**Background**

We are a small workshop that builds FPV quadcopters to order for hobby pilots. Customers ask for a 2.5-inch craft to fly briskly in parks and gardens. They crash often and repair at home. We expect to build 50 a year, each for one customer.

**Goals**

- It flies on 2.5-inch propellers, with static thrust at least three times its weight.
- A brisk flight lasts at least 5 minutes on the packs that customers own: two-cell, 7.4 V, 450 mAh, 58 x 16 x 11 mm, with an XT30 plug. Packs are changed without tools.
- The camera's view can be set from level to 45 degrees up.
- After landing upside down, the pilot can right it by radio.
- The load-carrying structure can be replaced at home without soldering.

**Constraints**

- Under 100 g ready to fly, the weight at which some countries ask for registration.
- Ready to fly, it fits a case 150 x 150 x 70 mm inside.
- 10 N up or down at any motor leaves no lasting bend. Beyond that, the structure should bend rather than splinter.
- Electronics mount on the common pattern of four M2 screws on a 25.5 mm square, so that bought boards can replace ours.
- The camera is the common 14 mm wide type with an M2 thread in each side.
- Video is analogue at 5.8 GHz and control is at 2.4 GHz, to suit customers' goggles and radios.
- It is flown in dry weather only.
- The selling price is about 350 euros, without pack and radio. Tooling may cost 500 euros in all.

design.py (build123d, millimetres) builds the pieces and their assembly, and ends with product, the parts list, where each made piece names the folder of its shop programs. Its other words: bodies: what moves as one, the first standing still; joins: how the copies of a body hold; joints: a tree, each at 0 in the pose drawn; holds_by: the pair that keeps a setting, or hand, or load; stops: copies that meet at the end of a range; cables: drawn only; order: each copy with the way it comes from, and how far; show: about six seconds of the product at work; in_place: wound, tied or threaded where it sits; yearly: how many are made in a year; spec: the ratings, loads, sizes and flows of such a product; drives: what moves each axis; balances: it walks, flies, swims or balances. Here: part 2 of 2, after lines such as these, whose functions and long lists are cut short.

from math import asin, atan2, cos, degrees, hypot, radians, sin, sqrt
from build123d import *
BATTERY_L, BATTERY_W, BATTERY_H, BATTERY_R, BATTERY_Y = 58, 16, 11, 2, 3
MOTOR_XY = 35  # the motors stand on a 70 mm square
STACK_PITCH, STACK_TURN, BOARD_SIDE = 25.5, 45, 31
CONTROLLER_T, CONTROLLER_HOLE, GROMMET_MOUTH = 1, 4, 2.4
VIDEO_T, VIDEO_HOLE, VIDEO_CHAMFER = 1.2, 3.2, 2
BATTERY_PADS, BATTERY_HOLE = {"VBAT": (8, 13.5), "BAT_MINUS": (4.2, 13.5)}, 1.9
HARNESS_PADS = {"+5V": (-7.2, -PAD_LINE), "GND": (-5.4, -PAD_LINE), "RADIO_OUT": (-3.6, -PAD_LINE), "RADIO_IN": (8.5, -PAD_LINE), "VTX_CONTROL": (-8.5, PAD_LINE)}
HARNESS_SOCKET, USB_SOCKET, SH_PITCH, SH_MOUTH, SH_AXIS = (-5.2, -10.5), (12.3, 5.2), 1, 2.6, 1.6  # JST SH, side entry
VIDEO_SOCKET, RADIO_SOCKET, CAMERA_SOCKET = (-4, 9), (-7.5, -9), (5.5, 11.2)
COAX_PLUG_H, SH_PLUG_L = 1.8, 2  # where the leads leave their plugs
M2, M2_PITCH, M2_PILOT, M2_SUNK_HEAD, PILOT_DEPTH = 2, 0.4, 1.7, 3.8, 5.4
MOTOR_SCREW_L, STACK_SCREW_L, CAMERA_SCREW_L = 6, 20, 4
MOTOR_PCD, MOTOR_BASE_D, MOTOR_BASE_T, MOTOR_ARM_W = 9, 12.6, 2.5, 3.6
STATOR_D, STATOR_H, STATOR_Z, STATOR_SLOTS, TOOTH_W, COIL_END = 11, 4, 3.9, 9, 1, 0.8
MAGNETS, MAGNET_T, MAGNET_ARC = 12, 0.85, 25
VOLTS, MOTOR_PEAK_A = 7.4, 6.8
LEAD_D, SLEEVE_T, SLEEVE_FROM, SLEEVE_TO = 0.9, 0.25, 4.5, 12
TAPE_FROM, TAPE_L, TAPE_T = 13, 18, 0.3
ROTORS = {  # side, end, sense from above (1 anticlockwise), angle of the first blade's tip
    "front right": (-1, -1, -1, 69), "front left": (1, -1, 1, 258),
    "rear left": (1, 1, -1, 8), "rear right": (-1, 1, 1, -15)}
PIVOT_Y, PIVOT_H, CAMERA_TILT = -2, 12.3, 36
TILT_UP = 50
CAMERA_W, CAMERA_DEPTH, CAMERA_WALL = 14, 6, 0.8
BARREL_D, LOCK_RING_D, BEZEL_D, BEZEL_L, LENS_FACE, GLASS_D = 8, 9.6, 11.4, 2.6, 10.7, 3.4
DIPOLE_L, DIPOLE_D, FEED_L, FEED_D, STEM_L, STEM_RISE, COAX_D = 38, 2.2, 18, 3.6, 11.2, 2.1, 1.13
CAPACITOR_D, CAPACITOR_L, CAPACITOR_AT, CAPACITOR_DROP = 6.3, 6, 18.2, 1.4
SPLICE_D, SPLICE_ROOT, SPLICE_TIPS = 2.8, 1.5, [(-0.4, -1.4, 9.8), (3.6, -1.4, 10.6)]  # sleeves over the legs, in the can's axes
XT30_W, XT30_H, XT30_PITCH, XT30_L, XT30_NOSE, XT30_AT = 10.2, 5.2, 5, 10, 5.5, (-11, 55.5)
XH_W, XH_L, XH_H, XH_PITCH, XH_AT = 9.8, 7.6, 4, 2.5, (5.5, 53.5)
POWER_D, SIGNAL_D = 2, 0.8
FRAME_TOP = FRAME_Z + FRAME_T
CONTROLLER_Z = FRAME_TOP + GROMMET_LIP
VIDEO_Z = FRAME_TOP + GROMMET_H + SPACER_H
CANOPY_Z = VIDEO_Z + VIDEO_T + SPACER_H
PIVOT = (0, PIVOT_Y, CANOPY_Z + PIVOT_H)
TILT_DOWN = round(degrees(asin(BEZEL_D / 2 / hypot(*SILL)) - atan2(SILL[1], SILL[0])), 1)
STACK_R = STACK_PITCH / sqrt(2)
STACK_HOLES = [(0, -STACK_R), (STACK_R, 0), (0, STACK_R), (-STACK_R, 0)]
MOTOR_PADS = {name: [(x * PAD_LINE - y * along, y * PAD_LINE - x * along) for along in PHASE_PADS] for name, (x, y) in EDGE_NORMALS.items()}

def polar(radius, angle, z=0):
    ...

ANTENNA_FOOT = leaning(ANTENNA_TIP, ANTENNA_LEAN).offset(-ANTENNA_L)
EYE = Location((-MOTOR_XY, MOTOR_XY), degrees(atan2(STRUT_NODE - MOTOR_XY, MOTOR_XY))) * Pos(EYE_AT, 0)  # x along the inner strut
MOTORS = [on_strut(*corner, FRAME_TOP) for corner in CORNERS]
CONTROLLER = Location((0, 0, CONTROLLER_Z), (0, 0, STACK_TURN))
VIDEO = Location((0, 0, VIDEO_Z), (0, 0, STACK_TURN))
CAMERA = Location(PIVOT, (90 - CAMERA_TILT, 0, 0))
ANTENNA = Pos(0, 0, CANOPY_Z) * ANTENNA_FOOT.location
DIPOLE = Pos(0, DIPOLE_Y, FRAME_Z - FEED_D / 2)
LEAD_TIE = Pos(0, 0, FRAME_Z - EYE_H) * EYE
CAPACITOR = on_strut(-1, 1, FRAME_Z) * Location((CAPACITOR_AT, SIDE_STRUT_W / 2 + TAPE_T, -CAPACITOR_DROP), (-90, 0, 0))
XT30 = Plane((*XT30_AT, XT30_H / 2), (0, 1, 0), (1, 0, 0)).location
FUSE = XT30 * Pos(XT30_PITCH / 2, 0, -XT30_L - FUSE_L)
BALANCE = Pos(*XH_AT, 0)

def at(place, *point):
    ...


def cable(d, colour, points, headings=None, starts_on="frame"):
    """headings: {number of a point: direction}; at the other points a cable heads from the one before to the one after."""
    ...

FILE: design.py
def motor_leads(name, motor):
    """Three leads from the motor's foot, along the side strut under the tape, to the controller's edge."""
    side, end = ROTORS[name][:2]
    lie = SLEEVE_T + LEAD_D / 2
    for k, pad in enumerate(MOTOR_PADS[name]):
        across, pad = side * end * (1 - k) * LEAD_D, at(CONTROLLER, *pad, CONTROLLER_T)
        run = [at(motor, x, across, lie) for x in (SLEEVE_FROM - 0.8, SLEEVE_TO, TAPE_FROM + TAPE_L)]
        along, landing = (run[1] - run[0]).normalized(), pad + Vector(0, 0, LEAD_D / 2)
        arch = (run[-1] + landing) / 2 + along * (1.8 + 0.5 * k) + Vector(0, 0, 1.3 + 0.6 * k)
        yield cable(LEAD_D, "black", [*run, arch, landing], dict.fromkeys(range(len(run)), along))


def into_socket(thickness, socket, ways, way):
    """Where a wire enters its JST SH plug, and where it ends inside the socket, in the board's axes."""
    x, y = socket[0] + (way - (ways - 1) / 2) * SH_PITCH, socket[1]
    return [(x, y - SH_MOUTH - SH_PLUG_L, thickness + SH_AXIS), (x, y, thickness + SH_AXIS)]


def harness_wire(way, net, colour):
    """From its pad on the video board round the edge to the controller's socket; the white one comes through between the boards."""
    x, y = HARNESS_PADS[net]
    plug = into_socket(CONTROLLER_T, HARNESS_SOCKET, len(HARNESS_PADS), way)
    high, low, rim = VIDEO_Z - CONTROLLER_Z + VIDEO_T + SIGNAL_D / 2, CONTROLLER_T + SH_AXIS, BOARD_SIDE / 2
    bends = {"RADIO_IN": [(6, -16.6, high), (0.6, -17.2, 7.4), (-3.2, -18.2, 4.8)],
             "VTX_CONTROL": [(x, rim, high), (x, 18, 5.4), (x, rim, 2.9), (1.2, -rim, 5.4), (-1, -18, 4)]}
    bend = bends.get(net, [(x, -rim, high), ((x + plug[0][0]) / 2, -rim - (high - low) / 2, (high + low) / 2)])
    headings = {"RADIO_IN": {}, "VTX_CONTROL": {1: INTO_PLUG, 3: -INTO_PLUG, 4: -INTO_PLUG}}.get(net, {1: -INTO_PLUG})
    return cable(SIGNAL_D, colour, [at(CONTROLLER, *point) for point in [(x, y, high), *bend, *plug]], {**headings, -2: INTO_PLUG})


def coil(middle, radius, turn):
    """Spare lead, laid round inside the canopy's tray: an angle and a height for each point."""
    return [Vector(middle) + polar(radius, angle, CANOPY_Z + z) for angle, z in turn]


INTO_PLUG = polar(1, STACK_TURN + 90)
RED, YELLOW = "#d8452a", "#e2c22a"
SPLICES = [at(CAPACITOR, *tip) for tip in SPLICE_TIPS]
XT30_CUPS = [(at(XT30, side * XT30_PITCH / 2, 0, -XT30_L), at(XT30, side * XT30_PITCH / 2, 0, XT30_L - XT30_NOSE + 1)) for side in (1, -1)]
LEGS = [at(CAPACITOR, x, SPLICE_D / 2 - 0.4, CAPACITOR_L + 1.4) for x in (-1, 2.2)]
PACK_END, REAR_RIGHT = BATTERY_Y + BATTERY_L / 2, (-1, 1, 0.2)
IN_TIE, THROUGH_TIE = [at(LEAD_TIE, 0, side * POWER_D / 2, -POWER_D / 2) for side in (-1, 1)], at(EYE, -1, 0, 0) - EYE.position
TO_LEFT, TO_RIGHT, TO_REAR = (1, 0, 0), (-1, 0, 0), (0, 1, 0)
# Rails
#   VBAT  7.4 V, 28 A in a punch-out: pack, XT30, 30 A fuse in the plus lead, 20 AWG leads, capacitor, the controller's battery pads, four 12 A motor bridges and their gate drivers
#   +5V   1 A, the controller's step-down converter: 0.57 A by the red and black harness wires to the video board, from there to the camera
#   +3V3  a regulator on each board: processors, gyro, radio chips, display
#   VBUS  5 V, 0.08 A while setting up: through a diode to the controller's 3.3 V regulator alone
# Loads and signals
#   each motor     its own three half bridges and processor on the controller, three 28 AWG leads; back-EMF stands for an encoder
#   gyro, shunt    on the controller
#   receiver       on the video board; yellow harness wires to the controller, coaxial lead to the dipole
#   transmitter    with the on-screen display on the video board; white harness wire from the controller, coaxial lead to the red antenna
#   camera         three wires to the socket on the video board
# The radio disarms the motors and the XT30 isolates them: the craft has no holding brake, fan or stop button. Like all racing packs, this one
# has no fuse or protection chip; the controller reads its voltage and current, and warns the pilot by radio and on the screen.
CABLES = [
    *[lead for name, motor in zip(ROTORS, MOTORS) for lead in motor_leads(name, motor)],
    # the craft's supply leads: from the controller to the capacitor's sleeved splices, then through their tie to the plug, plus through the fuse to its square side
    cable(POWER_D, RED, [at(CONTROLLER, *BATTERY_PADS["VBAT"], CONTROLLER_T + POWER_D / 2), (-8, 20.2, 23), (-12.4, 22.4, 19.6), SPLICES[0]], {0: REAR_RIGHT}),
    cable(POWER_D, RED, [at(CONTROLLER, *BATTERY_PADS["BAT_MINUS"], CONTROLLER_T + POWER_D / 2), (-10.2, 16.8, 22.4), SPLICES[1]], {0: REAR_RIGHT}),
    cable(POWER_D, "black", [LEGS[0], IN_TIE[0], (-32.6, 37, 9.8), (-37.5, 49, 4.8), (-36, 55.4, 2.8), FUSE.position], {0: (-0.2, 1, -0.4), 1: THROUGH_TIE, -1: TO_LEFT}),
    cable(POWER_D, "black", [LEGS[1], (-17.6, 25, 11.6), IN_TIE[1], (-30.4, 37.6, 9.8), (-30.2, 46.4, 5), XT30_CUPS[1][0]], {0: (0.6, 1, -0.7), 2: THROUGH_TIE, -1: TO_LEFT}),
    # the pack's leads
    cable(POWER_D, RED, [(4.5, PACK_END, 10.7), (7, 40.2, 11), (8, 48, 8.6), (2.4, 56.2, 6), XT30_CUPS[0][1]], {0: TO_REAR, -1: TO_RIGHT}),
    cable(POWER_D, RED, [(4.5, PACK_END, 7.2), (5.8, 40, 8), (3.8, 48, 5.4), XT30_CUPS[1][1]], {0: TO_REAR, -1: TO_RIGHT}),
    *[cable(SIGNAL_D, colour, [(5.5 + 0.9 * k, PACK_END, 4.8), (7.4 + 0.9 * k, 43, 2.2), at(BALANCE, k * XH_PITCH, 0, XH_H / 2)], {0: TO_REAR, -1: TO_REAR})
      for k, colour in ((-1, "black"), (0, "white"), (1, RED))],
    *[harness_wire(way, net, colour) for way, (net, colour) in enumerate(zip(HARNESS_PADS, (RED, "black", YELLOW, YELLOW, "white")))],
    # the pod's leads are long enough to plug in with the pod held off, and lie coiled in the tray; the camera's tilt with it
    *[cable(SIGNAL_D, colour, [at(CAMERA, k, -4, -CAMERA_DEPTH / 2), (k + 1.5, 2.2, CANOPY_Z + 4),
                               *coil((-1.5, 1.5), 5.6 + k, ((120, 2.8), (180, 1.4), (240, 0.8), (300, 0.2), (360, -0.6))),
                               *(at(VIDEO, *point) for point in into_socket(VIDEO_T, CAMERA_SOCKET, 3, k + 1))], {-2: INTO_PLUG}, "camera")
      for k, colour in ((-1, RED), (0, "black"), (1, YELLOW))],
    cable(COAX_D, "black", [ANTENNA.position, at(ANTENNA, 0, 0, -4), (2.6, 7.4, CANOPY_Z + 2.9),
                            *coil((0, 0), 10.4, ((0, 2.2), (-45, 2.2), (-90, 2.2), (-135, 1.8), (-170, 0.2))), at(VIDEO, *VIDEO_SOCKET, VIDEO_T + COAX_PLUG_H)]),
    cable(COAX_D, "black", [at(DIPOLE, 0, STEM_L, STEM_RISE), (-3, -21.6, 15), (-8, -18.4, 15.1), (-11.8, -20, 18.2), (-10.8, -23.4, 20.8), (-5.2, -24.6, 21), (0.6, -22.6, 20.6),
                            (5, -20.4, 24.6), (5.2, -18.2, 29.2), (3.4, -15, 31.2), at(VIDEO, *RADIO_SOCKET, VIDEO_T + COAX_PLUG_H)])]


def copies(name, count, first=1):
    return [f"{name}-{first + k}" for k in range(count)]


def stator_parts(n):
    return [f"Motor {part}-{n}" for part in ("base", "stator", "winding", "lead sleeve")] + copies("Motor bearing outer ring", 2, 2 * n - 1)


def rotor_parts(n):
    return [f"Motor {part}-{n}" for part in ("bell", "flux ring", "shaft", "clip")] + copies("Motor bearing inner ring", 2, 2 * n - 1) + copies("Motor magnet", MAGNETS, MAGNETS * (n - 1) + 1)


def tapped(start, end):
    return {"male": False, "d": M2, "pitch": M2_PITCH, "from": list(start), "to": list(end)}


def part_of(unit, material, finish, grams, **more):
    return {"bought": unit, "material": material, "finish": finish, "grams": grams, **more}


MOTOR = "brushless outrunner motor 1104, 7200 KV, 7.4 V, 8 A peak, shaft 1.5, sensorless"
CAMERA_UNIT = "FPV nano camera 14 x 14, 5 V 0.5 W"
PACK = "lithium polymer battery 2S 7.4 V 0.45 Ah 75C, with XT30 and balance leads"
PROPELLERS = ["Propeller CW-1", "Propeller CCW-1", "Propeller CW-2", "Propeller CCW-2"]
CAMERA_PARTS = ["Camera case-1", "Camera sensor-1", "Camera lens-1", "Camera glass-1"]
UP, DOWN = [0, 0, 1], [0, 0, -1]


def spin(turns):
    return {f"{name} rotor": rotor[2] * 360 * turns for name, rotor in ROTORS.items()}


product = {
    "name": "2.5-inch FPV quadcopter with a printed truss frame",
    "yearly": 50,
    "pieces": {
        "Frame": {"folder": "frame", "material": "PA12", "finish": "#26262a plastic"},
        "Canopy": {"folder": "canopy", "material": "PA12", "finish": "#f59a05 plastic"},  # TPU 95A on the maker's printer; nylon is the toughest here
        "Stack pillar": {"folder": "stack_pillar", "material": "aluminium 6061-T6", "finish": "aluminium"},
        "Flight controller": {"folder": "flight_controller", "material": "FR4", "finish": "black plastic"},
        "Video board": {"folder": "video_board", "material": "FR4", "finish": "black plastic"},
        "Battery pad": {"folder": "battery_pad", "material": "rubber", "finish": "black rubber"},
        "Battery plate": {"folder": "battery_plate", "material": "FR4", "finish": "black plastic"},
        "Motor base": part_of(MOTOR, "aluminium 7075", "black anodised", 0.5, threads=[tapped(polar(MOTOR_PCD / 2, 45 + 90 * k), polar(MOTOR_PCD / 2, 45 + 90 * k, MOTOR_BASE_T)) for k in range(4)]),
        "Motor stator": part_of(MOTOR, "electrical steel M270-35A", "blackened steel", 1.05),
        "Motor winding": part_of(MOTOR, "copper", "copper", 0.65),
        "Motor lead sleeve": part_of(MOTOR, "polyolefin", "black rubber", 0.02),
        "Motor bearing outer ring": part_of(MOTOR, "bearing steel 100Cr6", "steel", 0.08),
        "Motor bearing inner ring": part_of(MOTOR, "bearing steel 100Cr6", "steel", 0.03),
        "Motor bell": part_of(MOTOR, "aluminium 7075", "#c8323c paint", 0.35),
        "Motor flux ring": part_of(MOTOR, "mild steel S235", "#38383c paint", 0.9),
        "Motor magnet": part_of(MOTOR, "neodymium", "blackened steel", 0.06),
        "Motor shaft": part_of(MOTOR, "stainless steel 420", "steel", 0.2),
        "Motor clip": part_of(MOTOR, "spring steel", "steel", 0.006),
        # the propellers are translucent
        "Propeller CW": part_of("three-blade propeller 2.5 x 1.9, clockwise, T-mount 1.5", "PC", "#f4694a plastic", 1.2),
        "Propeller CCW": part_of("three-blade propeller 2.5 x 1.9, anticlockwise, T-mount 1.5", "PC", "#f4694a plastic", 1.2),
        "Motor screw": {"bought": f"ISO4762 M2x{MOTOR_SCREW_L}", "finish": "blackened steel"},  # ordered with a nylon locking patch, 0.04 N m
        "Stack screw": part_of(f"thread-forming countersunk screw for plastics 2 x {STACK_SCREW_L}, cross recess", "steel", "blackened steel", 0.5,
                               threads=[{"male": True, "d": M2, "pitch": -M2_PITCH, "from": [0, 0, -1], "to": [0, 0, -STACK_SCREW_L]}]),
        "Camera screw": {"bought": f"ISO7045 M2x{CAMERA_SCREW_L}", "finish": "brass"},  # with a nylon locking patch; it turns with the camera
        "Tape wrap": part_of("PVC electrical tape, 18 wide", "PVC", "#2c2d30 plastic", 0.1, flexible=True),
        "Grommet": part_of("flight controller damping grommet M3, for a 4 mm hole", "silicone", "#5b9fd6 rubber", 0.08),
        "Lower spacer": part_of("round spacer M3 x 3, bore 3.2, outside 5, nylon, red", "PA6", "#6e2a35 plastic", 0.04),
        "Upper spacer": part_of("round spacer M3 x 3, bore 3.2, outside 5, nylon, black", "PA6", "black plastic", 0.04),
        # the case's threads are brass inserts, which the screws enter by 2.2
        "Camera case": part_of(CAMERA_UNIT, "ABS", "black plastic", 0.6, threads=[tapped((side * CAMERA_W / 2, 0, 0), (side * BARREL_D / 2, 0, 0)) for side in (1, -1)]),
        "Camera sensor": part_of(CAMERA_UNIT, "FR4", "#1d5a32 plastic", 0.3),
        "Camera lens": part_of(CAMERA_UNIT, "ABS", "black plastic", 1),
        "Camera glass": part_of(CAMERA_UNIT, "glass", "#141a22 plastic", 0.02),
        "Video antenna": part_of("5.8 GHz circularly polarised stub antenna with U.FL lead", "PC", "#d5122c plastic", 1.2),
        "Receiver antenna": part_of("2.4 GHz T dipole antenna with U.FL lead", "polyolefin", "#2c2d30 plastic", 0.5),
        "Cable tie": part_of("cable tie 2.5 x 100, nylon, 80 N", "pa66", "black plastic", 0.12, flexible=True),
        "Lead tie": part_of("cable tie 2.5 x 100, nylon, 80 N", "pa66", "black plastic", 0.12, flexible=True),
        "Capacitor": part_of("low-ESR capacitor 220 uF 16 V, 6.3 x 6, legs sleeved", "aluminium", "black plastic", 0.4),
        "Battery": part_of(PACK, "lithium polymer", "#c9cbce paint", 22.4),
        "Battery end wrap": part_of(PACK, "PVC", "#3a3b40 plastic", 0.1),
        "XT30 socket": part_of("XT30 socket, 15 A, on the battery's lead", "PA6", "#f2b705 plastic", 0.7),
        "XT30 plug": part_of("XT30 plug, 15 A", "PA6", "#f2b705 plastic", 0.7),
        "Fuse": part_of("square ceramic fuse 30 A, 10 x 3.1 x 3.1, with end caps, sleeved", "polyolefin", "black rubber", 0.4),
        "Balance plug": part_of("JST XH balance plug, 3 ways", "PA6", "white plastic", 0.2),
        "Battery strap": part_of("rubberised hook-and-loop battery strap with buckle, 10 x 100", "fabric", "black fabric", 0.9, flexible=True),
    },
    "bodies": {
        "frame": ["Frame-1"],
        **{f"{name} rotor": rotor_parts(n) + [PROPELLERS[n - 1]] for n, name in enumerate(ROTORS, 1)},
        "camera": CAMERA_PARTS + copies("Camera screw", 2)},
    "joins": [
        *[[propeller, f"Motor shaft-{n}", "press"] for n, propeller in enumerate(PROPELLERS, 1)],
        *[[wrap, "Frame-1", "glue"] for wrap in copies("Tape wrap", 4)],  # the tape's own adhesive
        *[[tie, held, "tie"] for tie in copies("Cable tie", 2) for held in ("Frame-1", "Receiver antenna-1")],
        ["Lead tie-1", "Frame-1", "tie"],
        *[["Battery strap-1", held, "tie"] for held in ("Frame-1", "Battery-1")],  # closed by hooks and loops, and opened for each pack
        ["Video antenna-1", "Canopy-1", "press"],  # between the cup's saddle and its sprung fingers
        ["Battery pad-1", "Frame-1", "glue"],  # self-adhesive
        ["Battery plate-1", "Battery strap-1", "glue"],  # so that it stays when packs are changed
        *[[wrap, "Battery-1", "glue"] for wrap in copies("Battery end wrap", 2)],  # the pack is sold with them stuck on
        ["Capacitor-1", "Tape wrap-4", "glue"],  # the tape's last turn goes round it; the lead tie takes the pull of the plug
        ["Fuse-1", "XT30 plug-1", "glue"],  # soldered to the plus pole, under a sleeve
        ["XT30 socket-1", "XT30 plug-1", "press"]],  # a plug on sprung pins, pulled by hand after each flight
    "joints": [
        *[{"name": f"{name} rotor", "type": "hinge", "on": "frame", "moves": f"{name} rotor", "at": [side * MOTOR_XY, end * MOTOR_XY, FRAME_TOP + STATOR_Z], "axis": UP}
          for name, (side, end, *_) in ROTORS.items()],
        {"name": "camera tilt", "type": "hinge", "on": "frame", "moves": "camera", "at": list(PIVOT), "axis": [-1, 0, 0],
         "range": [TILT_DOWN - CAMERA_TILT, TILT_UP - CAMERA_TILT], "holds_by": ["Camera screw-1", "Canopy-1"]}],  # both screws clamp their cheeks
    "stops": [{"joint": "camera tilt", "at": tilt - CAMERA_TILT, "between": [part, "Canopy-1"]} for tilt, part in ((TILT_DOWN, "Camera lens-1"), (TILT_UP, "Camera case-1"))],
    # 1.33 mN m an ampere: 3.8 A lasting, 6.8 A in a punch-out; 7.4 V less the drop in 0.27 ohm leaves 40,000 rpm
    "drives": [{"joint": f"{name} rotor", "by": [f"Motor stator-{n}", f"Motor flux ring-{n}"], "rated": 0.005, "peak": 0.009, "speed": 240000, "brake": False}
               for n, name in enumerate(ROTORS, 1)],
    "balances": True,
    "cables": CABLES,
    "order": [
        {"put": ["Frame-1"]},
        *[{"put": stator_parts(n) + rotor_parts(n), "from": UP, "travel": 20} for n in range(1, 5)],
        {"put": copies("Motor screw", 16), "from": DOWN, "travel": 12},
        {"put": ["Battery pad-1"], "from": DOWN, "travel": 10},
        {"put": ["Battery strap-1"], "in_place": "threaded"},
        {"group": "damped controller", "steps": [
            {"put": ["Flight controller-1"]},
            *[{"put": [grommet], "from": [x / STACK_R, y / STACK_R, 0], "travel": 8} for grommet, (x, y) in zip(copies("Grommet", 4), STACK_HOLES)],
            {"put": copies("Stack pillar", 4), "from": UP, "travel": 10}]},
        {"put": ["@damped controller"], "from": UP, "travel": 20},
        {"put": copies("Tape wrap", 4), "in_place": "wound"},
        {"put": ["Capacitor-1"], "from": DOWN, "travel": 10},
        {"group": "fused plug", "steps": [
            {"put": ["XT30 plug-1"]},
            {"put": ["Fuse-1"], "from": [-1, 0, 0], "travel": 15}]},
        {"put": ["@fused plug"], "from": [0, 1, 0], "travel": 15},
        {"put": ["Lead tie-1"], "in_place": "tied"},
        {"put": copies("Lower spacer", 4), "from": UP, "travel": 15},
        {"put": ["Video board-1"], "from": UP, "travel": 15},  # its harness is plugged into the controller from the side
        {"put": ["Receiver antenna-1"], "from": DOWN, "travel": 10},  # and plugged in while the video board lies open
        *[{"put": [tie], "in_place": "tied"} for tie in copies("Cable tie", 2)],
        {"put": copies("Upper spacer", 4), "from": UP, "travel": 15},
        {"group": "camera pod", "steps": [
            {"put": ["Canopy-1"]},
            {"put": CAMERA_PARTS, "path": [[0, -1, -0.5], [0, 0, -3], [0, 4.2, -4], [0, 0, -22]]},
            {"put": ["Camera screw-1"], "from": [1, 0, 0], "travel": 12},
            {"put": ["Camera screw-2"], "from": [-1, 0, 0], "travel": 12},
            {"put": ["Video antenna-1"], "from": list(ANTENNA_FOOT.z_dir), "travel": 20}]},
        {"put": ["@camera pod"], "from": UP, "travel": 20},  # its leads are plugged in first, with the pod held 30 mm off
        {"put": copies("Stack screw", 4), "from": DOWN, "travel": 25},  # 0.03 N m, against the pillars
        {"put": PROPELLERS, "from": UP, "travel": 35},  # with each motor backed from below, so that no strut takes the push
        {"put": ["Battery plate-1"], "from": [0, 1, 0], "travel": 70},  # after the stack screws, two of which it covers
        {"put": ["Battery-1", *copies("Battery end wrap", 2)], "from": [0, 1, 0], "travel": 70},  # into the loosened strap
        {"put": ["XT30 socket-1"], "from": [1, 0, 0], "travel": 7},
        {"put": ["Balance plug-1"], "from": [0, 1, 0], "travel": 15}],
    "show": [
        {"move": {"camera tilt": -CAMERA_TILT}, "seconds": 0.8},
        {"move": {"camera tilt": TILT_UP - CAMERA_TILT}, "seconds": 0.8},
        {"move": {"camera tilt": 0, **spin(1)}, "seconds": 1.2},
        {"move": spin(12), "seconds": 3.2, "steady": True}],
    "spec": {
        "grams": 83,
        "volts": VOLTS, "watts": 31, "run_hours": 0.085,  # the mean of a brisk flight; a punch-out takes 200 W for a few seconds
        "mates": [["Frame-1", "holes 25.5"]]},
}
